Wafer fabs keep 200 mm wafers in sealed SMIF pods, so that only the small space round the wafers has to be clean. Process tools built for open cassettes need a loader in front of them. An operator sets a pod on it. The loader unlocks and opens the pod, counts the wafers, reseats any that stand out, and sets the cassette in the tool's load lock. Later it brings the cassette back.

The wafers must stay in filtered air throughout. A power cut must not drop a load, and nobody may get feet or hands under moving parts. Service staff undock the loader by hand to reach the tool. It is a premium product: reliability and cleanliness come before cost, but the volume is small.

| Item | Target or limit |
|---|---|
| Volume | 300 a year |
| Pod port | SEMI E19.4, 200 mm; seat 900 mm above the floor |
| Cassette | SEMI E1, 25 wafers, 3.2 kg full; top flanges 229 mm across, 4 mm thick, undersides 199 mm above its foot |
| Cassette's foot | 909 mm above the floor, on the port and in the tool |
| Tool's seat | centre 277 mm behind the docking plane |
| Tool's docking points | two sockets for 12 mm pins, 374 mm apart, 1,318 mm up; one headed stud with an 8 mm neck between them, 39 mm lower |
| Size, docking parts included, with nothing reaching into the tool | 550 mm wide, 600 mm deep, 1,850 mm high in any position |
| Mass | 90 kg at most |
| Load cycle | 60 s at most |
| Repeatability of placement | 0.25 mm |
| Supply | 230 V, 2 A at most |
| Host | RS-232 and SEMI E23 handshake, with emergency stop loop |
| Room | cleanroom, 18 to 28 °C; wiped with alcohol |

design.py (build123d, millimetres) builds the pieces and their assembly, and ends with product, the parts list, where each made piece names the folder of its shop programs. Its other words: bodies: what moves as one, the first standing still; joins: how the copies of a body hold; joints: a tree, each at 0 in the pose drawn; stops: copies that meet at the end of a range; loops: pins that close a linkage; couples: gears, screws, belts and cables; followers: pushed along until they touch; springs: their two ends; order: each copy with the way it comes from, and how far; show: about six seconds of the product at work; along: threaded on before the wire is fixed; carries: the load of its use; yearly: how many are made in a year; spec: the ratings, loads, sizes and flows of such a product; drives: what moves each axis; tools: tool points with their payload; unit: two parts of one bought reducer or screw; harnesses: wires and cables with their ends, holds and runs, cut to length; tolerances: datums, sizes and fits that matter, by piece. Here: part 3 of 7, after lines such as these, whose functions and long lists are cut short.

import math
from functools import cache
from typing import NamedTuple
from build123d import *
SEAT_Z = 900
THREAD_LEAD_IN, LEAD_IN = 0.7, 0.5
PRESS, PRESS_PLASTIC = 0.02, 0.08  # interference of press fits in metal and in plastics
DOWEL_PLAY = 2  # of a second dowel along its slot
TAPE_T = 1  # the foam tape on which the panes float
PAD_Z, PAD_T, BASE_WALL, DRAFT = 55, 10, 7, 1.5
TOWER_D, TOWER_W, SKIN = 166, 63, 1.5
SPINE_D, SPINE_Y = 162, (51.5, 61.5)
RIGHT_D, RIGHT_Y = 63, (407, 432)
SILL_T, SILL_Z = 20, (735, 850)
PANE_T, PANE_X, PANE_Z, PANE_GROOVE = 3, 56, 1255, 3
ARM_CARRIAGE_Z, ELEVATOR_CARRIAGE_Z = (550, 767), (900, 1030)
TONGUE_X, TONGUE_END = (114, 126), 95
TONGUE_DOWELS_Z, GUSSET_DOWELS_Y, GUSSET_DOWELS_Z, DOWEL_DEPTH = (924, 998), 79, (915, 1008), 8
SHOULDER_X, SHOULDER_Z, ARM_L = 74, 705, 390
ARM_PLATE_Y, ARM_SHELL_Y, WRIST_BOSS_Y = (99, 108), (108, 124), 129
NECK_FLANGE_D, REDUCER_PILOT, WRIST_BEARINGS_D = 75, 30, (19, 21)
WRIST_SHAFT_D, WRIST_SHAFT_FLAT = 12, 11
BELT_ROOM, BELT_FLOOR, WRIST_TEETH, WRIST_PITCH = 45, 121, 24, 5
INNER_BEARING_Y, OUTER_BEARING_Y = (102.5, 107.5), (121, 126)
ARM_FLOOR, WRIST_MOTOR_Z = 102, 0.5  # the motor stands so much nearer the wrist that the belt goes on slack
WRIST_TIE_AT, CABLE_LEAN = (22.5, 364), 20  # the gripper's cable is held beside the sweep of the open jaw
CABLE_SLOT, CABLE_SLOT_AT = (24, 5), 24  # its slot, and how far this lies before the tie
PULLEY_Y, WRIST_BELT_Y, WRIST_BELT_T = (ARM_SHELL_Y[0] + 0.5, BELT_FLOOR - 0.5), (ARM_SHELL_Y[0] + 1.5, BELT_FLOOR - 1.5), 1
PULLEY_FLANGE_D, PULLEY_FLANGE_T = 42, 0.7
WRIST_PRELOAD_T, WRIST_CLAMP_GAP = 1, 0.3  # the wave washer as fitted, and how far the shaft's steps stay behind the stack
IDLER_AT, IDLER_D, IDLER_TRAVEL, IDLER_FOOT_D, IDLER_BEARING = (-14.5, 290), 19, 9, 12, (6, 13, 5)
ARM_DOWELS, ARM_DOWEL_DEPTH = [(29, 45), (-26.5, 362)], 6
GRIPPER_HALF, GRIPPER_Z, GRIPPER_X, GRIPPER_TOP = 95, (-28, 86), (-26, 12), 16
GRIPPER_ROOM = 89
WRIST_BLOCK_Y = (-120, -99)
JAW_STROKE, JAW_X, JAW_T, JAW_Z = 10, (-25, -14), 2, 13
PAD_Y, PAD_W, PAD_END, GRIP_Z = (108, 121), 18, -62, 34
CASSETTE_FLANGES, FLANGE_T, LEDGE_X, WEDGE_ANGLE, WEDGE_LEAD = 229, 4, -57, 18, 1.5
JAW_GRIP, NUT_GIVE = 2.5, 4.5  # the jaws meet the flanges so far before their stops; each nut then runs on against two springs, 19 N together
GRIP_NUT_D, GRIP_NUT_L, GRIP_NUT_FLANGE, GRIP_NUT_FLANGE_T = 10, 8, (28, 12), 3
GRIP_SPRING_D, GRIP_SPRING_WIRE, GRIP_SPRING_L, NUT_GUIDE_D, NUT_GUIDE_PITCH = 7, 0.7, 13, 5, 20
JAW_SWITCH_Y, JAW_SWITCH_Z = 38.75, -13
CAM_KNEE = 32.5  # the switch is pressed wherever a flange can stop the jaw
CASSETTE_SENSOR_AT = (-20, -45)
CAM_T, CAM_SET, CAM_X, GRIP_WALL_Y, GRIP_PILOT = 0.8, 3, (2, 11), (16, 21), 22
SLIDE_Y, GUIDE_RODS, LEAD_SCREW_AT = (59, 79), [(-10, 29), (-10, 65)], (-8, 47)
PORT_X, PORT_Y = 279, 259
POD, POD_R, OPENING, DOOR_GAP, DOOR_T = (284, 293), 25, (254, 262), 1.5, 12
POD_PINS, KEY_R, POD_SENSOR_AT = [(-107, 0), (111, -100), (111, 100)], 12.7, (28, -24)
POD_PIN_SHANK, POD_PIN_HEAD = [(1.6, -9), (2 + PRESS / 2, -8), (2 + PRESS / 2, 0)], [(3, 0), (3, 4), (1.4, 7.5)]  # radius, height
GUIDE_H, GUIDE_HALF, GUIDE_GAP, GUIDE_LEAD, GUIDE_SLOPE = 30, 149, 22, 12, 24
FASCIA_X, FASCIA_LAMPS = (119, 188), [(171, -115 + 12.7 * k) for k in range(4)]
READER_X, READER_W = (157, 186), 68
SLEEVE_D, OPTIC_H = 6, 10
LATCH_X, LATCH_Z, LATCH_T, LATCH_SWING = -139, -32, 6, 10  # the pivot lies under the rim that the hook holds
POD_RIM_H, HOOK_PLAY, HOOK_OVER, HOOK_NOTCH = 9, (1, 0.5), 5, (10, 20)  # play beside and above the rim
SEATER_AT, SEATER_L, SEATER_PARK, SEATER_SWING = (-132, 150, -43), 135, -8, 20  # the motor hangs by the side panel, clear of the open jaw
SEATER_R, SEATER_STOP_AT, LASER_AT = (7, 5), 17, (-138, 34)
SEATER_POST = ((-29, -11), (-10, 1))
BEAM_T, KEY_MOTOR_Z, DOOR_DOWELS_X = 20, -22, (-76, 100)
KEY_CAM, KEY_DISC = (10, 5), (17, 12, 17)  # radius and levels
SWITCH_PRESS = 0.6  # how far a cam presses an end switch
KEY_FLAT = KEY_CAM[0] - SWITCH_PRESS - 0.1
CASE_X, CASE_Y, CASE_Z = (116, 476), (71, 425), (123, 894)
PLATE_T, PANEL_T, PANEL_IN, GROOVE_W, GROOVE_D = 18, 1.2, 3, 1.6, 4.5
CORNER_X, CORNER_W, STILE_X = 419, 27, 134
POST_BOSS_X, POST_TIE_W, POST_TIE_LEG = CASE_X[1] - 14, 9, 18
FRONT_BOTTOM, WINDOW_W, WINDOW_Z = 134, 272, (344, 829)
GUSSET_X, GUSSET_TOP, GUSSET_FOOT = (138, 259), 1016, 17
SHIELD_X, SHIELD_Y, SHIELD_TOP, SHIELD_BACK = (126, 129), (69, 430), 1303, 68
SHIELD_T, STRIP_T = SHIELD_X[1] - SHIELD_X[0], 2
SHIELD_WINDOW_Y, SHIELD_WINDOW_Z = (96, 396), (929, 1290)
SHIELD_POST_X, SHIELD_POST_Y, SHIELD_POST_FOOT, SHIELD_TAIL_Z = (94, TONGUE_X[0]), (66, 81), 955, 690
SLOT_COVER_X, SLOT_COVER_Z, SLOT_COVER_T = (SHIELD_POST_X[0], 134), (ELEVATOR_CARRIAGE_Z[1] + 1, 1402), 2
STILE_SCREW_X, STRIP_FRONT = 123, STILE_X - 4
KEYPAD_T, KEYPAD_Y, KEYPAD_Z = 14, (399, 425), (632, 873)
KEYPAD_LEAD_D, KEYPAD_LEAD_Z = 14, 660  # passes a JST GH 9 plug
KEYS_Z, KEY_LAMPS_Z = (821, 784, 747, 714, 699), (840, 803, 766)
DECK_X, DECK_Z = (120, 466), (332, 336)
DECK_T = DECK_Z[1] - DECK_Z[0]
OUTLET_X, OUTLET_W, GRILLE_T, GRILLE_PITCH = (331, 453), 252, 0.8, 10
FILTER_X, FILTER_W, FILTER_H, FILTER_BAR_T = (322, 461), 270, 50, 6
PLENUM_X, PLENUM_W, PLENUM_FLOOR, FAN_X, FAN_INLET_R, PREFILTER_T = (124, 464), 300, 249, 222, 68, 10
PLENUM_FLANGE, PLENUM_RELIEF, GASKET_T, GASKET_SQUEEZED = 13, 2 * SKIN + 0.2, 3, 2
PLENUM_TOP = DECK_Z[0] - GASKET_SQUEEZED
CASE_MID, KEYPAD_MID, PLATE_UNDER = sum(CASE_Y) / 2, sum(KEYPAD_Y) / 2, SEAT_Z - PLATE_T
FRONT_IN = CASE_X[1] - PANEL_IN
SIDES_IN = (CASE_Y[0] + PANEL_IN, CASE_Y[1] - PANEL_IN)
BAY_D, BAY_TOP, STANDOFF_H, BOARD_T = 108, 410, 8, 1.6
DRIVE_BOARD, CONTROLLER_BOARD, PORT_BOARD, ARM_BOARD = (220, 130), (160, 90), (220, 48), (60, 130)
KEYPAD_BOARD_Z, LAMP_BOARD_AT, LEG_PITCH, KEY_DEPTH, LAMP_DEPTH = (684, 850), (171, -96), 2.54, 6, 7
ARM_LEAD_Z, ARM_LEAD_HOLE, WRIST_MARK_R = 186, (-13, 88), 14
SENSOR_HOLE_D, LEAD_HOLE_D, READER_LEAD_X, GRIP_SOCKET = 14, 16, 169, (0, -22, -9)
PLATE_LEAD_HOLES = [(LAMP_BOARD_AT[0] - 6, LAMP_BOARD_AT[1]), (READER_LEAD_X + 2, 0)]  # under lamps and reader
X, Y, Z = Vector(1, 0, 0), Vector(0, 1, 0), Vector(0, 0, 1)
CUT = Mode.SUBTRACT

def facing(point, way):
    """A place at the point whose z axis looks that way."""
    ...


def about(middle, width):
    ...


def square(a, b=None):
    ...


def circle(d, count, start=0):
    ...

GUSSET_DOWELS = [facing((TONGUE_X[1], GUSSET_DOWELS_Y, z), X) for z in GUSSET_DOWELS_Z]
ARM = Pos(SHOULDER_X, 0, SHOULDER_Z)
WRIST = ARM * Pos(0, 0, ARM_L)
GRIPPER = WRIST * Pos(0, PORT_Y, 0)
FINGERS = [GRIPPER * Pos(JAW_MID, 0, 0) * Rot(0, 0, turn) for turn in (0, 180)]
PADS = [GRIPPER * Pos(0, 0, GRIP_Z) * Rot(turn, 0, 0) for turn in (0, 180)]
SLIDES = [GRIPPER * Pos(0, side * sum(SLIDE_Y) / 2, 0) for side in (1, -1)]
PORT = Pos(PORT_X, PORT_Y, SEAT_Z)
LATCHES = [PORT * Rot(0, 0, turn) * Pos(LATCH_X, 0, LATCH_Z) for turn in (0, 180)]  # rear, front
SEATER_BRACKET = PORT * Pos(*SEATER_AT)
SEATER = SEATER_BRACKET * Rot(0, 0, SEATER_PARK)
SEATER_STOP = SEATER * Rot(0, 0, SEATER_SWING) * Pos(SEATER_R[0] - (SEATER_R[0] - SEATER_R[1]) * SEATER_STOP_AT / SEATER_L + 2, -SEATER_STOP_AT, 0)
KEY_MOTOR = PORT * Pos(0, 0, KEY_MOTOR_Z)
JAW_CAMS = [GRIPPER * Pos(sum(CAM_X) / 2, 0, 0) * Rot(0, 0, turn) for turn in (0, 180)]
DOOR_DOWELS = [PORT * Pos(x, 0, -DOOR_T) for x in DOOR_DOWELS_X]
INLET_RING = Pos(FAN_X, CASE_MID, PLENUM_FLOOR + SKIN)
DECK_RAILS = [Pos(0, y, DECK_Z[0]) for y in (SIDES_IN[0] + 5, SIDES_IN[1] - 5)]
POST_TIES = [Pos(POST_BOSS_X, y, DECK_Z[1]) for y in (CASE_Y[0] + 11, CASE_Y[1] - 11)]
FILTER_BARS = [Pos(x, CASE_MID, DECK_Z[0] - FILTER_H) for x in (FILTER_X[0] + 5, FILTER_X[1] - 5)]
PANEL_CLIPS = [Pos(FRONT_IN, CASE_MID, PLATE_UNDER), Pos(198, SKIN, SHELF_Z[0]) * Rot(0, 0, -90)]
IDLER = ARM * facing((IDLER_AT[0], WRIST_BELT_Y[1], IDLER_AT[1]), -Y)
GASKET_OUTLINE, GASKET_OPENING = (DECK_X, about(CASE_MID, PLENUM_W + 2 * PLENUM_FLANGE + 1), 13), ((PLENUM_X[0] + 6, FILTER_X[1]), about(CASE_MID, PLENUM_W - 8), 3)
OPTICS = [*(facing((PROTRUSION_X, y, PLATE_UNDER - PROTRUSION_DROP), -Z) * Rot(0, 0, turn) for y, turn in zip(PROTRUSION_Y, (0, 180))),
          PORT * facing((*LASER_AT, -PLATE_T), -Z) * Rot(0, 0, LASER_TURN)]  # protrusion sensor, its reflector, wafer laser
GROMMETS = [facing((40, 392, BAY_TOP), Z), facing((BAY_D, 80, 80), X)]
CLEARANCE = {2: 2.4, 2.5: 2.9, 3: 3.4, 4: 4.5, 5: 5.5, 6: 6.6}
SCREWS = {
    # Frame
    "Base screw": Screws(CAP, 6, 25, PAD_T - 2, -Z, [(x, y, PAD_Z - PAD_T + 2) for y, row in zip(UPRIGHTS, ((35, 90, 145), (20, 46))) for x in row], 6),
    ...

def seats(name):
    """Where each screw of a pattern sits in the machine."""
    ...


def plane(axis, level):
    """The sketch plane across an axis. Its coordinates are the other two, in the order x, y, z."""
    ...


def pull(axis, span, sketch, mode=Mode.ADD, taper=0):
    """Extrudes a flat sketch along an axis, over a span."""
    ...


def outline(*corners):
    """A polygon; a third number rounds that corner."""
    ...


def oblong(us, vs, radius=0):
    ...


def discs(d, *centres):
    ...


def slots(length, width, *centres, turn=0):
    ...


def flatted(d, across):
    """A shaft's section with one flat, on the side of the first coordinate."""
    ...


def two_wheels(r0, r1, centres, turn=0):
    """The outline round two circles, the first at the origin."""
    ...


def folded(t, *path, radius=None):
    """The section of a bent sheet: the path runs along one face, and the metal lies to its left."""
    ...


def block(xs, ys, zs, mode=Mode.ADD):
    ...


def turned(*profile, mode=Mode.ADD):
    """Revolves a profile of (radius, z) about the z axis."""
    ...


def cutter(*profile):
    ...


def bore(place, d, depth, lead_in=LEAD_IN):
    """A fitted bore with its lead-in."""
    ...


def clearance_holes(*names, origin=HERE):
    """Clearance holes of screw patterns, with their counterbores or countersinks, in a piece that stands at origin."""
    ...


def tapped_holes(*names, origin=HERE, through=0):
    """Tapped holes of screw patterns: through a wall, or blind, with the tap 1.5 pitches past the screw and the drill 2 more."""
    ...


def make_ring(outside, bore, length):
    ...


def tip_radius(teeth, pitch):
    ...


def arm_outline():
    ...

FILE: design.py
def idler_way(width):
    return slots(IDLER_TRAVEL + width, width, IDLER_AT)


def make_arm_plate():
    back, front = ARM_PLATE_Y
    with BuildPart() as plate:
        pull("y", ARM_PLATE_Y, arm_outline())
        pull("y", (ARM_FLOOR, front), oblong(about(0, 42), (70, ARM_L - 11.5), 7), CUT)
        pull("y", (ARM_FLOOR, front), discs(12), CUT)
        pull("y", ARM_PLATE_Y, discs(SENSOR_HOLE_D, ARM_LEAD_HOLE), CUT)
        bore(facing((0, front, ARM_L), Y), WRIST_BEARINGS_D[0], front - INNER_BEARING_Y[0] + WRIST_PRELOAD_T)
        pull("y", ARM_PLATE_Y, discs(16, (0, ARM_L)), CUT)
        for x, z in ARM_DOWELS:
            bore(facing((x, front, z), Y), 3, front - back, 0.3)
        clearance_holes("Arm hub screw", "Arm shell screw", "Wrist sensor screw", origin=ARM)
        tapped_holes("Slot sensor screw", origin=ARM, through=front - back)
    return plate.part


def make_arm_shell():
    with BuildPart() as shell:
        pull("y", ARM_SHELL_Y, arm_outline())
        chamfer(shell.faces().sort_by(Axis.Y)[-1].edges(), 1)
        pull("y", (ARM_SHELL_Y[1], WRIST_BOSS_Y), discs(38, (0, ARM_L)))
        pull("y", (ARM_SHELL_Y[0], BELT_FLOOR), slots(ARM_L + BELT_ROOM, BELT_ROOM, (0, ARM_L / 2), turn=90), CUT)
        # The idler goes in with the belt, and slides in a slot to tension it once the arm is shut
        pull("y", (ARM_SHELL_Y[0], BELT_FLOOR), idler_way(IDLER_D + 2), CUT)
        pull("y", ARM_SHELL_Y, idler_way(CLEARANCE[3]), CUT)
        bore(facing((0, BELT_FLOOR, ARM_L), -Y), WRIST_BEARINGS_D[1] - PRESS / 2, OUTER_BEARING_Y[1] - BELT_FLOOR)
        pull("y", (BELT_FLOOR, WRIST_BOSS_Y), discs(17, (0, ARM_L)), CUT)
        pull("y", ARM_SHELL_Y, discs(WRIST_MOTOR_BOSS + 0.1, (0, WRIST_MOTOR_Z)), CUT)
        # A hole and a slot take the plate's dowels
        (x0, z0), (x1, z1) = ARM_DOWELS
        bore(facing((x1, ARM_SHELL_Y[0], z1), -Y), 3, ARM_DOWEL_DEPTH, 0.3)
        pull("y", (ARM_SHELL_Y[0], ARM_SHELL_Y[0] + ARM_DOWEL_DEPTH), slots(3 + DOWEL_PLAY, 3, (x0, z0), turn=math.degrees(math.atan2(z1 - z0, x1 - x0))), CUT)
        pull("y", ARM_SHELL_Y, Pos(*WRIST_TIE_AT) * Rot(0, 0, -CABLE_LEAN) * slots(*CABLE_SLOT, (0, -CABLE_SLOT_AT), turn=90), CUT)
        pull("y", ARM_SHELL_Y, oblong(about(0, 28), about(ARM_LEAD_Z, 26), 6.5), CUT)
        clearance_holes("Wrist motor screw", origin=ARM)
        tapped_holes("Arm shell screw", "Arm board screw", "Arm lid screw", "Mount screw", origin=ARM)
    return shell.part


def make_wrist_pulley(bore, across, hub, flat_end):
    tip = tip_radius(WRIST_TEETH, WRIST_PITCH)
    with BuildPart() as pulley:
        pull("y", PULLEY_Y, discs(2 * tip))
        pull("y", PULLEY_Y, discs(2.9, *circle(2 * tip - 0.4, WRIST_TEETH)), CUT)
        for y, way in zip(PULLEY_Y, (1, -1)):
            pull("y", (y, y + way * PULLEY_FLANGE_T), discs(PULLEY_FLANGE_D))
        pull("y", hub, discs(14))
        pull("y", hub, flatted(bore, across), CUT)
        pull("y", (flat_end, ARM_SHELL_Y[1]), discs(bore), CUT)
        pull("y", PULLEY_Y, discs(5, (0, -WRIST_MARK_R)), CUT)  # index hole
    return pulley.part


def wrist_belt_face(pulley_r, idler_r):
    """The outline round both pulleys, with one strand bent in over the idler."""
    idler, centres = Vector(IDLER_AT), (Vector(0, WRIST_MOTOR_Z), Vector(0, ARM_L))
    normals = [(idler - centre).normalized().rotate(Axis.Z, side * math.degrees(math.acos((pulley_r + idler_r) / (idler - centre).length))) for centre, side in zip(centres, (1, -1))]
    with BuildSketch() as face:
        with BuildLine():
            Line(*[centre + X * pulley_r for centre in centres])
            for centre, normal, side in zip(centres, normals, (-1, 1)):
                ThreePointArc(centre + X * pulley_r, centre + Y * side * pulley_r, centre + normal * pulley_r)
                Line(centre + normal * pulley_r, idler - normal * idler_r)
            ThreePointArc(*[idler - normal * idler_r for normal in (normals[0], -X, normals[1])])
        make_face()
    return face.sketch


def make_wrist_belt():
    """Drawn without its teeth"""
    tip = tip_radius(WRIST_TEETH, WRIST_PITCH)
    with BuildPart() as belt:
        pull("y", WRIST_BELT_Y, wrist_belt_face(tip + WRIST_BELT_T, IDLER_D / 2))
        pull("y", WRIST_BELT_Y, wrist_belt_face(tip, IDLER_D / 2 + WRIST_BELT_T), CUT)
    return belt.part


def idler_pin_profile():
    """Radius and height, from the foot over the bearings' shoulder to the journal's end."""
    foot, journal, top = WRIST_BELT_Y[1] - BELT_FLOOR, IDLER_BEARING[0] / 2, 2 * IDLER_BEARING[2]
    return [(IDLER_FOOT_D / 2, foot), (IDLER_FOOT_D / 2, -0.5), (3.7, -0.5), (3.7, 0), (journal, 0), (journal, top - LEAD_IN), (journal - LEAD_IN, top)]


def make_idler_pin():
    profile = idler_pin_profile()
    with BuildPart() as pin:
        turned((0, profile[0][1]), *profile, (0, profile[-1][1]))
        tapped_holes("Idler screw", origin=IDLER)
    return pin.part


def make_idler_roller():
    _, seat, width = IDLER_BEARING
    with BuildPart() as roller:
        pull("z", (0, 2 * width), discs(IDLER_D))
        chamfer(roller.edges().filter_by(GeomType.CIRCLE), LEAD_IN)
        pull("z", (0, 2 * width), discs(seat - PRESS / 2), CUT)
    return roller.part


def wrist_shaft_steps():
    """Diameter and span of each step, from the inner end: journal, pulley seat and journal, bearing shoulder, collar, spigot."""
    collar, spigot = WRIST_BOSS_Y + 1, PORT_Y + WRIST_BLOCK_Y[0]
    journal = [y + WRIST_CLAMP_GAP for y in INNER_BEARING_Y]
    return [(10, journal), (WRIST_SHAFT_D, (journal[1], OUTER_BEARING_Y[1])), (14.5, (OUTER_BEARING_Y[1], collar)), (18, (collar, spigot)),
            (WRIST_SHAFT_D, (spigot, PORT_Y + WRIST_BLOCK_Y[1] - 1))]


def wrist_shaft_flats():
    spigot = wrist_shaft_steps()[-1][1]
    return [(INNER_BEARING_Y[1], OUTER_BEARING_Y[0]), (spigot[0] + 2, spigot[1])]


def make_wrist_shaft():
    with BuildPart() as shaft:
        for d, span in wrist_shaft_steps():
            pull("y", span, discs(d))
        ends = shaft.edges().filter_by(GeomType.CIRCLE).sort_by(Axis.Y)
        chamfer([ends[0], ends[-1]], LEAD_IN)
        for span in wrist_shaft_flats():
            block((WRIST_SHAFT_FLAT - WRIST_SHAFT_D / 2, WRIST_SHAFT_D), span, about(0, WRIST_SHAFT_D), CUT)
        tapped_holes("Wrist shaft screw", origin=WRIST)
        tapped_holes("Wrist cross screw", origin=WRIST, through=WRIST_SHAFT_D)
    return shaft.part


# ---------------------------------------------------------------- gripper
def make_wrist_block():
    with BuildPart() as clamp:
        pull("y", WRIST_BLOCK_Y, oblong(about(0, 24), about(0, 36), 2))
        bore(facing((0, WRIST_BLOCK_Y[0], 0), -Y), WRIST_SHAFT_D, WRIST_BLOCK_Y[1] - WRIST_BLOCK_Y[0])
        clearance_holes("Wrist block screw", "Wrist cross screw", origin=GRIPPER)
    return clamp.part


def gripper_outline():
    return oblong(about(0, 2 * GRIPPER_HALF), GRIPPER_Z, 3)


def make_gripper_frame():
    across = about(0, 2 * GRIPPER_HALF)
    with BuildPart() as frame:
        pull("x", GRIPPER_X, gripper_outline())
        pull("x", GRIPPER_X, oblong(about(0, 2 * GRIPPER_ROOM), (GRIPPER_Z[0] + 8, GRIPPER_Z[1] - 8), 6.5), CUT)
        block((GRIPPER_X[0], JAW_X[1] + 0.5), across, (JAW_Z - 2, JAW_Z + 2), CUT)
        pull("y", across, discs(6, *GUIDE_RODS), CUT)
        pull("z", (GRIPPER_Z[0], GRIPPER_Z[0] + 8), slots(30, 6, (LEAD_SCREW_AT[0], -8), turn=90), CUT)  # the cable's way in
        tapped_holes("Gripper plate screw", "Gripper lid screw", "Mount screw", origin=GRIPPER)
        tapped_holes("Wrist block screw", origin=GRIPPER, through=GRIPPER_HALF - GRIPPER_ROOM + 1)
        tapped_holes("Cassette sensor screw", origin=GRIPPER, through=8)
        tapped_holes("Rod set screw", origin=GRIPPER, through=GUIDE_RODS[0][0] - GRIPPER_X[0])
    return frame.part


def make_gripper_plate():
    with BuildPart() as plate:
        pull("x", (GRIPPER_X[1], GRIPPER_TOP), gripper_outline())
        tapped_holes("Switch screw", origin=GRIPPER, through=GRIPPER_TOP - GRIPPER_X[1])
        clearance_holes("Gripper plate screw", "Grip bridge screw", origin=GRIPPER)
    return plate.part


def make_gripper_lid():
    with BuildPart() as lid:
        pull("x", (GRIPPER_X[0] - SKIN, GRIPPER_X[0]), gripper_outline())
        pull("x", (GRIPPER_X[0] - SKIN, GRIPPER_X[0]), discs(9, (CASSETTE_SENSOR_AT[1], GRIPPER_Z[0] + 8 + OPTIC_H / 2)), CUT)  # the cassette sensor looks through it
        clearance_holes("Gripper lid screw", origin=GRIPPER)
    return lid.part


def make_grip_bridge():
    """Carries the grip motor; its ends stop the closing slides"""
    x, z = LEAD_SCREW_AT
    with BuildPart() as bridge:
        pull("x", (6, GRIPPER_X[1]), outline((-SLIDE_Y[0], 2), (SLIDE_Y[0], 2), (SLIDE_Y[0], 22), (30, 22, 5.5), (30, z + 15), (16, z + 15), (16, 22, 5.5), (-SLIDE_Y[0], 22)))
        block((x - 15, 6), GRIP_WALL_Y, about(z, 30))
        pull("y", GRIP_WALL_Y, discs(GRIP_PILOT, LEAD_SCREW_AT), CUT)
        clearance_holes("Grip motor screw", origin=GRIPPER)
        tapped_holes("Grip bridge screw", origin=GRIPPER, through=6)
    return bridge.part


def make_grip_motor():
    with BuildPart() as motor:
        pull("y", about(0, 32), oblong(about(0, 28), about(0, 28), 2))
        pull("y", (16, 18), discs(GRIP_PILOT))
        pull("y", (-16, 18), discs(5.1), CUT)
        pull("y", about(0, 20.2), discs(14.2), CUT)
        pull("y", (12, 16), discs(2.5, *square(23)), CUT)
        block(about(0, 12), (GRIP_SOCKET[1], -16), about(GRIP_SOCKET[2], 7))  # socket for a JST PH 4 plug
        block(about(0, 10), (GRIP_SOCKET[1], -17), about(GRIP_SOCKET[2], 4.8), CUT)
    return motor.part


def make_grip_screw():
    with BuildPart() as screw:
        pull("y", about(0, 2 * GRIPPER_ROOM - 4), discs(5))
        pull("y", about(0, 20), discs(14))
    return screw.part


def make_grip_nut():
    """Its flange slides on two shoulder screws, whose heads stop its hub"""
    top = GRIP_NUT_FLANGE_T + GRIP_SPRING_L - NUT_GIVE
    with BuildPart() as nut:
        pull("z", (-GRIP_NUT_L, 0), discs(GRIP_NUT_D))
        pull("z", (0, GRIP_NUT_FLANGE_T), slots(*GRIP_NUT_FLANGE, (0, 0)))
        pull("z", (0, top), discs(GRIP_NUT_FLANGE[1] - 0.2))
        pull("z", (-GRIP_NUT_L, top), discs(5.1), CUT)
        pull("z", (0, GRIP_NUT_FLANGE_T), discs(NUT_GUIDE_D + 0.2, *circle(NUT_GUIDE_PITCH, 2)), CUT)
    return nut.part


def make_grip_spring():
    return make_ring(GRIP_SPRING_D, GRIP_SPRING_D - 2 * GRIP_SPRING_WIRE, GRIP_SPRING_L)


def make_jaw_slide():
    """Dissipative, so that the cassette's charge drains through pad, finger and slide to the guide rods."""
    width = about(0, SLIDE_Y[1] - SLIDE_Y[0])
    with BuildPart() as slide:
        block((JAW_X[0], 10), width, (JAW_Z + JAW_T / 2, 71))
        pull("y", width, discs(6.1, *GUIDE_RODS), CUT)
        pull("y", width, discs(GRIP_NUT_D + 0.2, LEAD_SCREW_AT), CUT)
        pull("y", width, Pos(*LEAD_SCREW_AT) * discs(4, *circle(NUT_GUIDE_PITCH, 2)), CUT)
        block((JAW_X[1], JAW_X[1] + 4), width, about(JAW_Z, JAW_T))  # this edge squares the finger
        tapped_holes("Finger screw", "Jaw cam screw", origin=SLIDES[0])
    return slide.part


def make_jaw_finger():
    under = JAW_Z - JAW_T / 2
    with BuildPart() as finger:
        pull("x", about(0, JAW_X[1] - JAW_X[0]), folded(JAW_T, (SLIDE_Y[0], under), (PAD_Y[0] - 8, under), (PAD_Y[0], under + 11), (PAD_Y[0], GRIP_Z + PAD_W / 2)))
        clearance_holes("Finger screw", "Pad screw", origin=FINGERS[0])
    return finger.part

def make_jaw_cam():
    """A leaf, bent further than it sits: it rides onto the end switch as the jaw closes, and its spring takes up the scatter"""
    under, face, drop = JAW_Z + JAW_T / 2 - CAM_T, JAW_SWITCH_Z + END_SWITCH_FREE - SWITCH_PRESS, SLIDE_Y[0] + 2
    with BuildPart() as cam:
        pull("x", about(0, CAM_X[1] - CAM_X[0]), folded(CAM_T, (CAM_KNEE - 8.5, face + 3.5), (CAM_KNEE, face), (drop, face), (drop, under), (SLIDE_Y[1] - 1, under)))
        clearance_holes("Jaw cam screw", origin=JAW_CAMS[0])
    return cam.part


def make_jaw_pad():
    """Its ledge carries the top flange of a 200 mm cassette (SEMI E1), and the wedge above clamps it there."""
    (inner, outer), slope = PAD_Y, math.tan(math.radians(WEDGE_ANGLE))
    apex = CASSETTE_FLANGES / 2 - JAW_GRIP + FLANGE_T / slope
    mouth = LEDGE_X + (apex - inner - WEDGE_LEAD) * slope
    with BuildPart() as pad:
        pull("z", about(0, PAD_W), outline((JAW_X[1], inner), (JAW_X[1], outer), (PAD_END, outer), (PAD_END, inner + 3), (PAD_END + 3, inner)))
        pull("z", about(0, PAD_W), outline((LEDGE_X, inner), (LEDGE_X, apex, 1.6), (mouth, inner + WEDGE_LEAD), (mouth + WEDGE_LEAD, inner)), CUT)
        tapped_holes("Pad screw", origin=PADS[0])
    return pad.part


def make_pin(d, length):
    with BuildPart() as pin:
        pull("z", (0, length), discs(d))
        chamfer(pin.edges().filter_by(GeomType.CIRCLE), 0.1 * d)
    return pin.part


# ---------------------------------------------------------------- port
def make_door_beam():
    under = SEAT_Z - DOOR_T
    with BuildPart() as beam:
        side = outline((SILL_T, SILL_Z[0] + 5), (395, 805, 9), (395, under), (362, under), (362, 840, 9), (232, 840, 9), (232, under), (177, under), (177, 840, 9), (SILL_T, 840))
        pull("y", about(PORT_Y, BEAM_T), side)
        pull("y", about(PORT_Y, BEAM_T), outline((50, 762, 9), (165, 782, 9), (165, 824, 9), (50, 824, 9)), CUT)
        for dowel in DOOR_DOWELS:
            bore(dowel, 4, 10, 0.3)
        tapped_holes("Beam screw", "Mount screw")
        clearance_holes("Port door screw")
    return beam.part


def make_port_door():
    with BuildPart() as door:
        pull("z", (-DOOR_T, 0), oblong(*[about(0, size - 2 * DOOR_GAP) for size in OPENING], 12))
        chamfer(door.faces().sort_by(Axis.Z)[-1].edges(), 1)
        pull("z", (-DOOR_T, -4), discs(40), CUT)
        with BuildSketch():
            for start in (0, 180):
                SlotArc(Edge.make_circle(KEY_R, start_angle=start, end_angle=start + 90), 5)
        extrude(amount=-DOOR_T, mode=CUT)
        pull("z", (-DOOR_T, 0), discs(4, *POD_PINS), CUT)
        pull("z", (-DOOR_T, 0), discs(8, POD_SENSOR_AT), CUT)
        # A hole and a slot take the beam's dowels
        bore(facing((DOOR_DOWELS_X[0], 0, -DOOR_T), -Z), 4, 8, 0.3)
        pull("z", (-DOOR_T, 8 - DOOR_T), slots(4 + DOWEL_PLAY, 4, (DOOR_DOWELS_X[1], 0)), CUT)
        tapped_holes("Port door screw", "Key bridge screw", origin=PORT)
    return door.part


def make_pod_pin():
    with BuildPart() as pin:
        turned((0, POD_PIN_SHANK[0][1]), *POD_PIN_SHANK, *POD_PIN_HEAD, (0, POD_PIN_HEAD[-1][1]))
    return pin.part


def make_pod_sensor():
    with BuildPart() as sensor:
        turned((0, -24), (4, -24), (4, 0), (2, 0), (2, 3, 1), (0, 3))
    return sensor.part


def make_key_bridge():
    with BuildPart() as bridge:
        pull("z", (0, 4), outline((-16, -36, 3), (18, -36, 3), (18, -16, 5.5), (32, -16, 3), (32, 16, 3), (18, 16, 5.5), (18, 36, 3), (-16, 36, 3)))
        for y in (-30, 30):
            pull("z", (4, -DOOR_T - KEY_MOTOR_Z), oblong((-16, 18), about(y, 12), 3))
        pull("z", (0, 4), discs(KEY_MOTOR_BOSS + 1), CUT)
        clearance_holes("Key motor screw", "Key bridge screw", origin=KEY_MOTOR)
        tapped_holes("Switch screw", origin=KEY_MOTOR, through=4)
    return bridge.part


def make_key_rotor():
    """A disc for the two key pins on a cam whose flat lets go of one switch at each end of the turn"""
    (cam_r, foot), (disc_r, under, top) = KEY_CAM, KEY_DISC
    with BuildPart() as rotor:
        turned((0, foot), (cam_r, foot), (cam_r, under), (disc_r, under), (disc_r, top), (0, top))
        pull("z", (foot, top), discs(KEY_MOTOR_SHAFT), CUT)
        pull("z", (foot, under - 1), oblong((KEY_FLAT, disc_r), about(0, cam_r)).rotate(Axis.Z, -45), CUT)
        pull("z", (under, top), discs(4 - PRESS, *circle(2 * KEY_R, 2)), CUT)
        tapped_holes("Rotor set screw", origin=KEY_MOTOR, through=cam_r)
    return rotor.part


def make_port_plate():
    (x0, x1), (y0, y1) = CASE_X, CASE_Y
    with BuildPart() as plate:
        pull("z", (CASE_Z[1], SEAT_Z), outline((x0, y0), (x1, y0, 4), (x1, y1, 4), (x0, y1)))
        # The thick middle fits between panels and posts
        side = [(x0, y0 + 13), (STILE_X + 4, y0 + 13, 4.5), (STILE_X + 4, SIDES_IN[0]), (CORNER_X - 1, SIDES_IN[0]), (CORNER_X - 1, y0 + CORNER_W + 1, 6), (FRONT_IN, y0 + CORNER_W + 1)]
        pull("z", (PLATE_UNDER, CASE_Z[1]), outline(*side, *[(x, 2 * CASE_MID - y, *r) for x, y, *r in reversed(side)]))
        pull("z", (PLATE_UNDER, SEAT_Z), oblong(about(PORT_X, OPENING[0]), about(PORT_Y, OPENING[1]), 12 + DOOR_GAP), CUT)
        pull("z", (PLATE_UNDER, SEAT_Z), slots(22, LATCH_T + 2, *[(x, PORT_Y) for x in about(PORT_X, 14 - 2 * LATCH_X)]), CUT)
        pull("z", (PLATE_UNDER, SEAT_Z), Pos(PORT_X, PORT_Y) * discs(LEAD_HOLE_D, *PLATE_LEAD_HOLES), CUT)
        clearance_holes("Enclosure post screw", "Corner post screw", "Pod guide screw")
        tapped_holes("Gusset foot screw", "Fascia screw", "Fascia front screw", "Left panel screw", "Right panel screw", "Panel clip screw", "Latch bracket screw", "Seater bracket screw",
                     "Optic screw", "Protrusion screw", "Port board screw", "Mount screw")
    return plate.part


def pod_rim():
    return oblong(about(0, POD[0]), about(0, POD[1]), POD_R)


def pod_pocket():
    """Room of the pod's rim, with a lead-in."""
    pull("z", (0, GUIDE_H - GUIDE_LEAD), pod_rim(), CUT)
    pull("z", (GUIDE_H - GUIDE_LEAD, GUIDE_H), pod_rim(), CUT, -GUIDE_SLOPE)


def make_right_pod_guide():
    back = SHIELD_X[1] - PORT_X
    with BuildPart() as guide:
        pull("z", (0, GUIDE_H), outline((back, GUIDE_GAP / 2), (back + 30, GUIDE_GAP / 2), (back + 30, GUIDE_HALF), (back, GUIDE_HALF, 20)))
        pod_pocket()
        tapped_holes("Pod guide screw", origin=PORT)
        tapped_holes("Shield screw", origin=PORT, through=8)
    return guide.part


def make_left_pod_guide():
    with BuildPart() as guide:
        mirror(make_right_pod_guide(), Plane.XZ)
    return guide.part


def make_fascia():
    with BuildPart() as fascia:
        pull("z", (0, GUIDE_H), outline((FASCIA_X[0], -GUIDE_HALF), (FASCIA_X[1], -GUIDE_HALF, 4), (FASCIA_X[1], GUIDE_HALF, 4), (FASCIA_X[0], GUIDE_HALF)))
        pod_pocket()
        pull("z", (0, GUIDE_H - 4), oblong((130, 157), about(0, 12), 4), CUT)  # the front hook's room
        for ys in ((-124, -68), (-30, 30)):
            pull("z", (0, GUIDE_H - 4), oblong((159, 181), ys, 5), CUT)
        pull("z", (0, GUIDE_H), discs(5 - PRESS_PLASTIC, *FASCIA_LAMPS), CUT)
        pull("z", (0, GUIDE_H), discs(LEAD_HOLE_D, (READER_LEAD_X, 0)), CUT)
        for row in (SCREWS["Fascia screw"], SCREWS["Fascia front screw"]):  # steel sleeves take the screws' load
            pull("z", (0, row.grip), discs(SLEEVE_D, *[seat[:2] for seat in row.seats]), CUT)
        clearance_holes("Fascia front screw", "Reader screw", origin=PORT)
    return fascia.part


def make_tag_reader():
    x0, x1 = READER_X
    with BuildPart() as reader:
        pull("y", about(0, READER_W), outline((x0, GUIDE_H), (x1, GUIDE_H), (x1 - 8, GUIDE_H + 9, 10), (x0 + 5, GUIDE_H + 13, 4), (x0, GUIDE_H + 7)))
        tapped_holes("Reader screw", origin=PORT, through=6)
    return reader.part


def make_optic():
    """A photo sensor or reflector that looks along -y"""
    with BuildPart() as optic:
        pull("z", (0, OPTIC_H), oblong(about(0, 24), about(0, 10), 1))
        pull("y", (-5, -4.5), discs(7, (0, OPTIC_H / 2)), CUT)
        clearance_holes("Optic screw", origin=OPTICS[2])
    return optic.part


def make_latch_bracket():
    top = -PLATE_T - LATCH_Z
    with BuildPart() as bracket:
        pull("x", (-20, 12), outline((-9, -23), (-4, -23), (-4, -9), (-6, -9), (-6, top - 5), (16, top - 5), (16, top), (-9, top)))
        pull("z", (top - 5, top), oblong((-17.5, 5), about(0, LATCH_T + 2), 2.5), CUT)
        pull("y", (-9, -6), discs(PORT_MOTOR_BOSS + 0.1), CUT)
        clearance_holes("Latch bracket screw", "Port motor screw", origin=LATCHES[0])
        tapped_holes("Switch screw", origin=LATCHES[0], through=5)
    return bracket.part


def make_latch_hook():
    """Reaches round the pod's rim, so that a pull on the pod draws it shut. Its tail then presses the end switch."""
    across, rim = about(0, LATCH_T), -POD[0] / 2 - LATCH_X
    throat, nose, under = rim - HOOK_PLAY[0], rim + HOOK_OVER, POD_RIM_H + HOOK_PLAY[1] - LATCH_Z
    shut = outline((-3, 0), (3, 0), (4.5, 10, 10), (throat, 28, 10), (throat, under, 1.3), (nose, under), (nose, under + 3), (0, 52, 1), (-2, 52, 1),
                   (throat - 4, 45, 2), (throat - 4.5, 26, 10), (-1.3, 9, 5))
    with BuildPart() as hook:
        pull("y", across, shut.rotate(Axis.Z, LATCH_SWING))
        pull("y", across, slots(20, 5, (0, -9.9), turn=90))
        pull("y", across, discs(12))
        fillet([edge for edge in hook.edges().filter_by(Axis.Y) if 1 < abs(edge.center().Z) < 7], 3.5)
        pull("y", across, discs(PORT_MOTOR_SHAFT), CUT)
        tapped_holes("Port set screw", origin=LATCHES[0], through=7)
    return hook.part


def make_seater_bracket():
    (x0, x1), (y0, y1), pad_x, pad_y = *SEATER_POST, -20, -28
    with BuildPart() as bracket:
        pull("z", (0, 3), outline((x0, y1), (x0, y0), (pad_x, y0, 5.5), (pad_x, pad_y), (x1, pad_y), (2, -18.5, 5.5), (16, -18.5, 3), (16, -10, 3), (11, -4, 5.5), (11, 11, 3), (x1, 11, 3), (x1, y1, 5.5)))
        block(*SEATER_POST, (0, -PLATE_T - SEATER_AT[2]))
        pull("z", (3, 5.5), outline((x0, y1), (x0, y0), (pad_x, y0, 5.5), (pad_x, pad_y), (x1, pad_y), (x1, y1)))  # the switch's seat
        pull("z", (0, 3), discs(PORT_MOTOR_BOSS + 0.1), CUT)
        bore(SEATER_BRACKET.inverse() * SEATER_STOP * Pos(0, 0, 3), 4 - PRESS, 3, 0.3)
        clearance_holes("Seater bracket screw", "Port motor screw", origin=SEATER_BRACKET)
        tapped_holes("Switch screw", origin=SEATER_BRACKET, through=5.5)
    return bracket.part


def make_wafer_seater():
    """Its round tip pushes a wafer that stands out back into the cassette"""
    with BuildPart() as seater:
        pull("z", (6, 12), two_wheels(*SEATER_R, SEATER_L, turn=-90))
        pull("z", (-2, 6), discs(2 * SEATER_R[1], (0, -SEATER_L)))
        pull("z", (6, 12), discs(PORT_MOTOR_SHAFT), CUT)
        tapped_holes("Port set screw", origin=SEATER, through=7)
    return seater.part


# ---------------------------------------------------------------- enclosure
def make_gusset():
    (x0, x1), y0, foot = GUSSET_X, CASE_Y[0], SEAT_Z + GUSSET_FOOT
    wall = [(x0, GUSSET_TOP), (TONGUE_X[1], GUSSET_TOP), (TONGUE_X[1], SEAT_Z), (x1, SEAT_Z)]
    with BuildPart() as gusset:
        pull("y", (y0, TONGUE_END), outline(*wall, (x1, foot), (x0, foot, 5.5)))
        pull("y", (y0, y0 + 9), outline(*wall, (x1, SEAT_Z + 28, 8), (x0, SEAT_Z + 96, 5.5)))
        block((x0, x1), (y0, PORT_Y - GUIDE_HALF - 1), (SEAT_Z, foot))
        for dowel in GUSSET_DOWELS:
            bore(dowel * Rot(180, 0, 0), 5, DOWEL_DEPTH, 0.3)
        clearance_holes("Gusset screw", "Gusset foot screw")
    return gusset.part


def corner_profile():
    """The left front post: an extrusion with a groove for each panel and a screw boss."""
    x, y = CASE_X[1], CASE_Y[0]
    with BuildPart() as post:
        pull("z", CASE_Z, outline((CORNER_X, y), (x, y, 4), (x, y + CORNER_W), (x - 5, y + CORNER_W), (x - 5, y + 17, 2), (POST_BOSS_X, y + 17, 3), (POST_BOSS_X, y + 5, 2), (CORNER_X, y + 5)))
        block((CORNER_X, CORNER_X + GROOVE_D), (SIDES_IN[0] - GROOVE_W, SIDES_IN[0]), CASE_Z, CUT)
        block((FRONT_IN, FRONT_IN + GROOVE_W), (y + CORNER_W - GROOVE_D, y + CORNER_W), CASE_Z, CUT)
        tapped_holes("Corner post screw", "Post tie screw")
    return post.part


def make_left_corner_post():
    with BuildPart() as post:
        add(corner_profile())
        tapped_holes("Mount screw")
    return post.part


def make_right_corner_post():
    with BuildPart() as post:
        mirror(corner_profile(), plane("y", CASE_MID))
        pull("x", (CASE_X[1] - 15, CASE_X[1]), discs(KEYPAD_LEAD_D, (KEYPAD_MID, KEYPAD_LEAD_Z)), CUT)  # the keypad's lead
        tapped_holes("Keypad screw", "Mount screw")
    return post.part


def make_post_tie():
    """Ties a corner post to the deck"""
    with BuildPart() as tie:
        pull("y", about(0, POST_TIE_W), folded(SKIN, (-POST_TIE_LEG, 0), (0, 0), (0, POST_TIE_LEG)))
        clearance_holes("Post tie screw", "Post tie foot screw", origin=POST_TIES[0])
    return tie.part


def stile_profile():
    with BuildPart() as stile:
        block((CASE_X[0], STILE_X), (CASE_Y[0], CASE_Y[0] + 12), CASE_Z)
        block((STILE_X - GROOVE_D, STILE_X), (SIDES_IN[0] - GROOVE_W, SIDES_IN[0]), CASE_Z, CUT)
        tapped_holes("Enclosure post screw")
        clearance_holes("Deck rail screw")
    return stile.part


def make_left_stile():
    with BuildPart() as stile:
        add(stile_profile())
        tapped_holes("Flag screw")
    return stile.part


def make_right_stile():
    with BuildPart() as stile:
        mirror(stile_profile(), plane("y", CASE_MID))
        tapped_holes("Side strip screw", "Shield tail screw", through=12)
        tapped_holes("Mount screw")
    return stile.part


def make_side_strip():
    with BuildPart() as strip:
        pull("y", (CASE_Y[1], CASE_Y[1] + STRIP_T), oblong((SHIELD_BACK, STRIP_FRONT), (CASE_Z[0], SEAT_Z), 2))
        clearance_holes("Side strip screw", "Shield tail screw")
    return strip.part


def make_side_panel():
    with BuildPart() as panel:
        block((STILE_X - 4, CORNER_X + 4), (0, PANEL_T), CASE_Z)
        clearance_holes("Left panel screw", origin=Pos(0, SIDES_IN[0] - PANEL_T, 0))
    return panel.part


def make_front_panel():
    skin = (FRONT_IN, FRONT_IN + PANEL_T)
    with BuildPart() as panel:
        block(skin, (CASE_Y[0] + CORNER_W - 4, CASE_Y[1] - CORNER_W + 4), (FRONT_BOTTOM, CASE_Z[1]))
        pull("x", skin, oblong(about(CASE_MID, WINDOW_W), WINDOW_Z, 12), CUT)
        clearance_holes("Front panel screw", "Window clip screw")
    return panel.part


def window_outline():
    return oblong(about(CASE_MID, WINDOW_W + 9), (WINDOW_Z[0] - 5, WINDOW_Z[1] + 8))


def make_front_window():
    with BuildPart() as window:
        pull("x", (FRONT_IN - TAPE_T - PANE_T, FRONT_IN - TAPE_T), window_outline())
    return window.part


def make_window_tape():
    span = (FRONT_IN - TAPE_T, FRONT_IN)
    with BuildPart() as tape:
        pull("x", span, window_outline())
        pull("x", span, oblong(about(CASE_MID, WINDOW_W), WINDOW_Z), CUT)
    return tape.part


def make_window_retainer():
    back = -TAPE_T - PANE_T
    with BuildPart() as retainer:
        pull("z", about(0, 460), outline((0, -13), (0, -5), (back, -5), (back, 5), (back - 2, 5), (back - 2, -13)))
    return retainer.part


def make_window_clip():
    x, sill = FRONT_IN, WINDOW_Z[0] - 5
    with BuildPart() as clip:
        pull("y", about(CASE_MID, 184), outline((x, sill - 15), (x, sill), (x - TAPE_T - PANE_T, sill), (x - TAPE_T - PANE_T, sill + 12), (x - 6, sill + 12), (x - 6, sill - 15)))
        tapped_holes("Window clip screw", through=6)
    return clip.part


def make_panel_clip():
    with BuildPart() as clip:
        block((-12, 0), about(0, 25), (-11, 0))
        clearance_holes("Panel clip screw", origin=PANEL_CLIPS[0])
        tapped_holes("Front panel screw", origin=PANEL_CLIPS[0], through=12)
    return clip.part


def make_keypad_housing():
    depth = (CASE_X[1], CASE_X[1] + KEYPAD_T)
    with BuildPart() as housing:
        pull("x", depth, oblong(KEYPAD_Y, KEYPAD_Z, 2))
        chamfer(housing.faces().sort_by(Axis.X)[-1].edges(), 1)
        pull("x", (depth[0], depth[1] - 3), oblong(about(KEYPAD_MID, 20), (KEYPAD_Z[0] + 14, KEYPAD_Z[1] - 14), 4), CUT)
        pull("x", depth, discs(8 - PRESS_PLASTIC, *[(KEYPAD_MID, z) for z in KEYS_Z]), CUT)
        pull("x", depth, discs(3 - PRESS_PLASTIC, *[(KEYPAD_MID, z) for z in KEY_LAMPS_Z]), CUT)
        clearance_holes("Keypad screw")
    return housing.part


def legs(root):
    for x in about(0, LEG_PITCH):
        block(about(x, 0.5), about(0, 0.5), (root - 4, root))


def make_key():
    with BuildPart() as key:
        turned((0, -KEY_DEPTH), (4, -KEY_DEPTH), (4, 0), (5.5, 0), (5.5, 1.5), (3.5, 1.5), (3.5, 3, 1), (0, 3))
        legs(-KEY_DEPTH)
    return key.part


def make_lamp(d, height):
    with BuildPart() as lamp:
        turned((0, 0), (d / 2 + 0.4, 0), (d / 2 + 0.4, 1), (d / 2, 1), (d / 2, height, d / 2 - 0.1), (0, height))
        legs(0)
    return lamp.part


def make_shield_frame():
    (x0, x1), (y0, y1), t = SHIELD_X, SHIELD_Y, SHIELD_T
    with BuildPart() as frame:
        pull("z", (SEAT_Z, SHIELD_TOP - 2 * t - 1), folded(t, (x1, y0), (x1, y1), (SHIELD_BACK, y1)))
        pull("y", (y0, y1 - 2 * t - 1), folded(t, (x1, SHIELD_WINDOW_Z[1]), (x1, SHIELD_TOP), (SHIELD_BACK, SHIELD_TOP)))
        # The side flange runs on down the stile
        tail = [(x1 - 2 * t, SEAT_Z), (x1 - 2 * t, SEAT_Z - 2 * t, 1.5), (STRIP_FRONT, SEAT_Z - 2 * t, 2), (STRIP_FRONT, SHIELD_TAIL_Z, 4), (SHIELD_BACK, SHIELD_TAIL_Z, 4), (SHIELD_BACK, SEAT_Z)]
        pull("y", (y1 - t, y1), outline(*tail))
        block(SHIELD_X, SHIELD_WINDOW_Y, SHIELD_WINDOW_Z, CUT)
        block(SHIELD_X, (y0, SHIELD_WINDOW_Y[0] + 1), (SEAT_Z, GUSSET_TOP + 1), CUT)
        block(SHIELD_X, about(PORT_Y, HOOK_NOTCH[0]), (SEAT_Z, SEAT_Z + HOOK_NOTCH[1]), CUT)  # behind the open hook
        clearance_holes("Shield screw", "Shield post screw", "Shield tail screw", "Shield top screw")
    return frame.part


def make_shield_post():
    """Stands on the tongue's back and holds the shield's top corner"""
    with BuildPart() as post:
        block(SHIELD_POST_X, SHIELD_POST_Y, (SHIELD_POST_FOOT, SHIELD_TOP - SHIELD_T))
        clearance_holes("Post foot screw")
        tapped_holes("Shield top screw", "Slot cover screw")
    return post.part


def slot_cover_blank():
    with BuildPart() as blank:
        pull("y", (SHIELD_POST_Y[0] - SLOT_COVER_T, SHIELD_POST_Y[0]), oblong(SLOT_COVER_X, SLOT_COVER_Z, 6))
    return blank.part


def make_slot_cover():
    """Rises with the elevator, and keeps fingers out of the spine's slot above the tongue"""
    with BuildPart() as cover:
        add(slot_cover_blank())
        clearance_holes("Slot cover screw")
    return cover.part


def shield_pane_outline():
    (y0, y1), (z0, z1), step = SHIELD_WINDOW_Y, SHIELD_WINDOW_Z, ELEVATOR_CARRIAGE_Z[1] + 3
    return outline((y0 + 1, z0 - 10), (y1 + 14, z0 - 10), (y1 + 14, z1 + 6), (y0 - 14, z1 + 6), (y0 - 14, step), (y0 + 1, step, 3))


def make_shield_pane():
    with BuildPart() as pane:
        pull("x", (SHIELD_X[0] - TAPE_T - PANE_T, SHIELD_X[0] - TAPE_T), shield_pane_outline())
    return pane.part


def make_shield_tape():
    span = (SHIELD_X[0] - TAPE_T, SHIELD_X[0])
    with BuildPart() as tape:
        pull("x", span, shield_pane_outline())
        pull("x", span, oblong(SHIELD_WINDOW_Y, SHIELD_WINDOW_Z), CUT)
    return tape.part


# ---------------------------------------------------------------- fan and filter
def make_deck_rail():
    with BuildPart() as rail:
        block((STILE_X, CORNER_X - 2), about(0, 10), (-16, 0))
        tapped_holes("Deck rail screw", "Deck screw", origin=DECK_RAILS[0])
        tapped_holes("Left panel screw", origin=DECK_RAILS[0], through=10)
    return rail.part


def make_deck():
    edge = SIDES_IN[0] + 0.2
    side = [(DECK_X[0], edge + 10), (STILE_X + 1, edge + 10), (STILE_X + 1, edge), (CORNER_X - 1, edge), (CORNER_X - 1, edge + 3), (460, edge + 3), (460, edge + 15), (DECK_X[1], edge + 15)]
    with BuildPart() as deck:
        pull("z", DECK_Z, outline(*side, *[(x, 2 * CASE_MID - y) for x, y in reversed(side)]))
        pull("z", DECK_Z, oblong(OUTLET_X, about(CASE_MID, OUTLET_W), 3), CUT)
        pull("z", DECK_Z, discs(LEAD_HOLE_D, (FAN_X, CASE_MID)), CUT)
        clearance_holes("Deck screw", "Fan screw")
        tapped_holes("Filter screw", "Plenum screw", "Grille screw", "Post tie foot screw", "Mount screw", through=DECK_T)
    return deck.part


def make_grille():
    u, v = (OUTLET_X[1] - OUTLET_X[0]) / 2 + 3, FILTER_W / 2 + 9
    side = [(u - 5, -v, 2), (u - 5, 9 - v, 2), (u, 9 - v, 2), (u, v - 9, 2), (u - 5, v - 9, 2), (u - 5, v, 2)]  # corners clear of the filter screws
    rim = outline(*side, *[(-a, -b, radius) for a, b, radius in side]).wire()
    diamond = outline(*circle(7.6, 4)).wire()
    mesh = [spot * diamond for less in (0, 1) for spot in GridLocations(GRILLE_PITCH, GRILLE_PITCH, 12 - less, 25 - less)]
    holes = discs(CLEARANCE[3], *[seat[:2] for seat in SCREWS["Grille screw"].seats]).wires()
    with BuildPart() as grille:
        pull("z", (0, GRILLE_T), Face(rim, [*mesh, *holes]))
    return grille.part


def make_plenum():
    (x0, x1), (y0, y1), top = PLENUM_X, about(CASE_MID, PLENUM_W), PLENUM_TOP
    side = [(y0 - PLENUM_FLANGE, top - SKIN), (y0, top - SKIN), (y0, PLENUM_FLOOR)]
    with BuildPart() as plenum:
        pull("x", (x0 + PLENUM_RELIEF, x1 - PLENUM_RELIEF), folded(SKIN, *side, *[(2 * CASE_MID - y, z) for y, z in reversed(side)]))
        pull("y", (y0 + PLENUM_RELIEF, y1 - PLENUM_RELIEF), folded(SKIN, (x0, top), (x0, PLENUM_FLOOR), (x1, PLENUM_FLOOR), (x1, top)))
        for y in range(-60, 61, 10):  # the fan's inlet, slotted against fingers
            pull("z", (PLENUM_FLOOR, PLENUM_FLOOR + SKIN), slots(2 * round(math.sqrt(FAN_INLET_R**2 - y**2)), 7.5, (FAN_X, CASE_MID + y)), CUT)
        clearance_holes("Plenum screw", "Inlet ring screw")
    return plenum.part


def make_plenum_gasket():
    """Drawn at its free thickness; spacers round the screws stop the squeeze at a third"""
    span = (DECK_Z[0] - GASKET_T, DECK_Z[0])
    with BuildPart() as gasket:
        pull("z", span, oblong(*GASKET_OUTLINE))
        pull("z", span, oblong(*GASKET_OPENING), CUT)
        pull("z", span, discs(SLEEVE_D, *[seat[:2] for seat in SCREWS["Plenum screw"].seats]), CUT)
    return gasket.part


def make_corner_bead():
    """Sealant in an open corner of the folded plenum"""
    with BuildPart() as bead:
        pull("z", (0, PLENUM_TOP - PLENUM_FLOOR), outline((0, 0, 2), (PLENUM_RELIEF, 0), (PLENUM_RELIEF, PLENUM_RELIEF), (0, PLENUM_RELIEF)))
    return bead.part


def make_ulpa_filter():
    with BuildPart() as cell:
        block(FILTER_X, about(0, FILTER_W), (-FILTER_H, 0))
        for zs in ((-FILTER_H, 3 - FILTER_H), (-3, 0)):
            block(OUTLET_X, about(0, OUTLET_W), zs, CUT)
    return cell.part


def make_filter_bar():
    with BuildPart() as bar:
        block(about(0, 10), about(0, FILTER_W + 20), (-FILTER_BAR_T, 0))
        clearance_holes("Filter screw", origin=FILTER_BARS[0])
    return bar.part


def make_fan_stator():
    with BuildPart() as stator:
        turned((0, 0), (36, 0), (36, -8), (25, -8), (25, -36), (0, -36))
        pull("z", (-6, 0), discs(4, *circle(58, 4, 45)), CUT)
    return stator.part


def make_fan_impeller():
    with BuildPart() as impeller:
        turned((25.05, -8.1), (34, -8.1), (34, -12), (87.5, -12), (87.5, -14), (34, -14), (34, -42, 6), (0, -42), (0, -36.1), (25.05, -36.1))
        turned((87.5, -56), (87.5, -58), (66, -58), (66, -69), (64, -69), (64, -56))
        with BuildSketch(Plane.XY.offset(-56)):
            with PolarLocations(70, 7):
                Rectangle(46, 2, rotation=55)
        extrude(amount=42)
    return impeller.part


def make_inlet_ring():
    with BuildPart() as ring:
        turned((85, 0), (85, 4), (62, 4, 6), (62, 14), (60, 14), (60, 0, 9))
        tapped_holes("Inlet ring screw", origin=INLET_RING, through=4)
    return ring.part


def make_prefilter():
    with BuildPart() as prefilter:
        turned((0, -SKIN - 1), (72, -SKIN - 1), (72, -SKIN), (86, -SKIN), (86, -SKIN - PREFILTER_T, 2), (72, -SKIN - PREFILTER_T), (72, 1 - SKIN - PREFILTER_T), (0, 1 - SKIN - PREFILTER_T))
        clearance_holes("Inlet ring screw", origin=INLET_RING)
    return prefilter.part


# ---------------------------------------------------------------- electrics
def make_electronics_bay():
    y0, y1, relief = SPINE_Y[1], RIGHT_Y[0], 2 * SKIN + 0.5
    with BuildPart() as bay:
        pull("z", (PAD_Z + 1, BAY_TOP - relief), folded(SKIN, (68, y0), (BAY_D, y0), (BAY_D, y1), (2, y1)))
        pull("y", (y0 + relief, y1 - relief), folded(SKIN, (BAY_D, BAY_TOP - 20), (BAY_D, BAY_TOP), (2, BAY_TOP)))
        pull("x", (BAY_D - SKIN, BAY_D), discs(4.2, *[(seat.position.Y, seat.position.Z) for seat in seats("Drive board screw") + seats("Controller board screw")]), CUT)
        add([grommet * cutter((8, 0), (8, -SKIN)) for grommet in GROMMETS], mode=CUT)
        clearance_holes("Bay left screw", "Bay right screw")
    return bay.part


def bare_board(name, size):
    with BuildPart() as board:
        pull("z", (0, BOARD_T), oblong(about(0, size[0]), about(0, size[1]), 2))
        pull("z", (0, BOARD_T), discs(3.2, *[seat[:2] for seat in SCREWS[f"{name} screw"].seats]), CUT)
    return board.part


def strip_board(xs, ys, rows):
    """A board that hangs on the legs of its keys and lamps."""
    with BuildPart() as board:
        pull("z", (0, BOARD_T), oblong(xs, ys, 4))
        pull("z", (0, BOARD_T), discs(0.9, *[(x, y) for y in rows for x in about(0, LEG_PITCH)]), CUT)
    return board.part


def make_controller_board():
    return bare_board("Controller board", CONTROLLER_BOARD)


def make_drive_board():
    return bare_board("Drive board", DRIVE_BOARD)


def make_port_board():
    return bare_board("Port board", PORT_BOARD)


def make_arm_board():
    return bare_board("Arm board", ARM_BOARD)


def make_keypad_board():
    foot, top = KEYPAD_BOARD_Z
    return strip_board(about(0, 19), (-1, top - foot), [z - foot for z in KEYS_Z + KEY_LAMPS_Z])


def make_lamp_board():
    return strip_board((-11, 9), about(0, 52), [y - LAMP_BOARD_AT[1] for _, y in FASCIA_LAMPS])
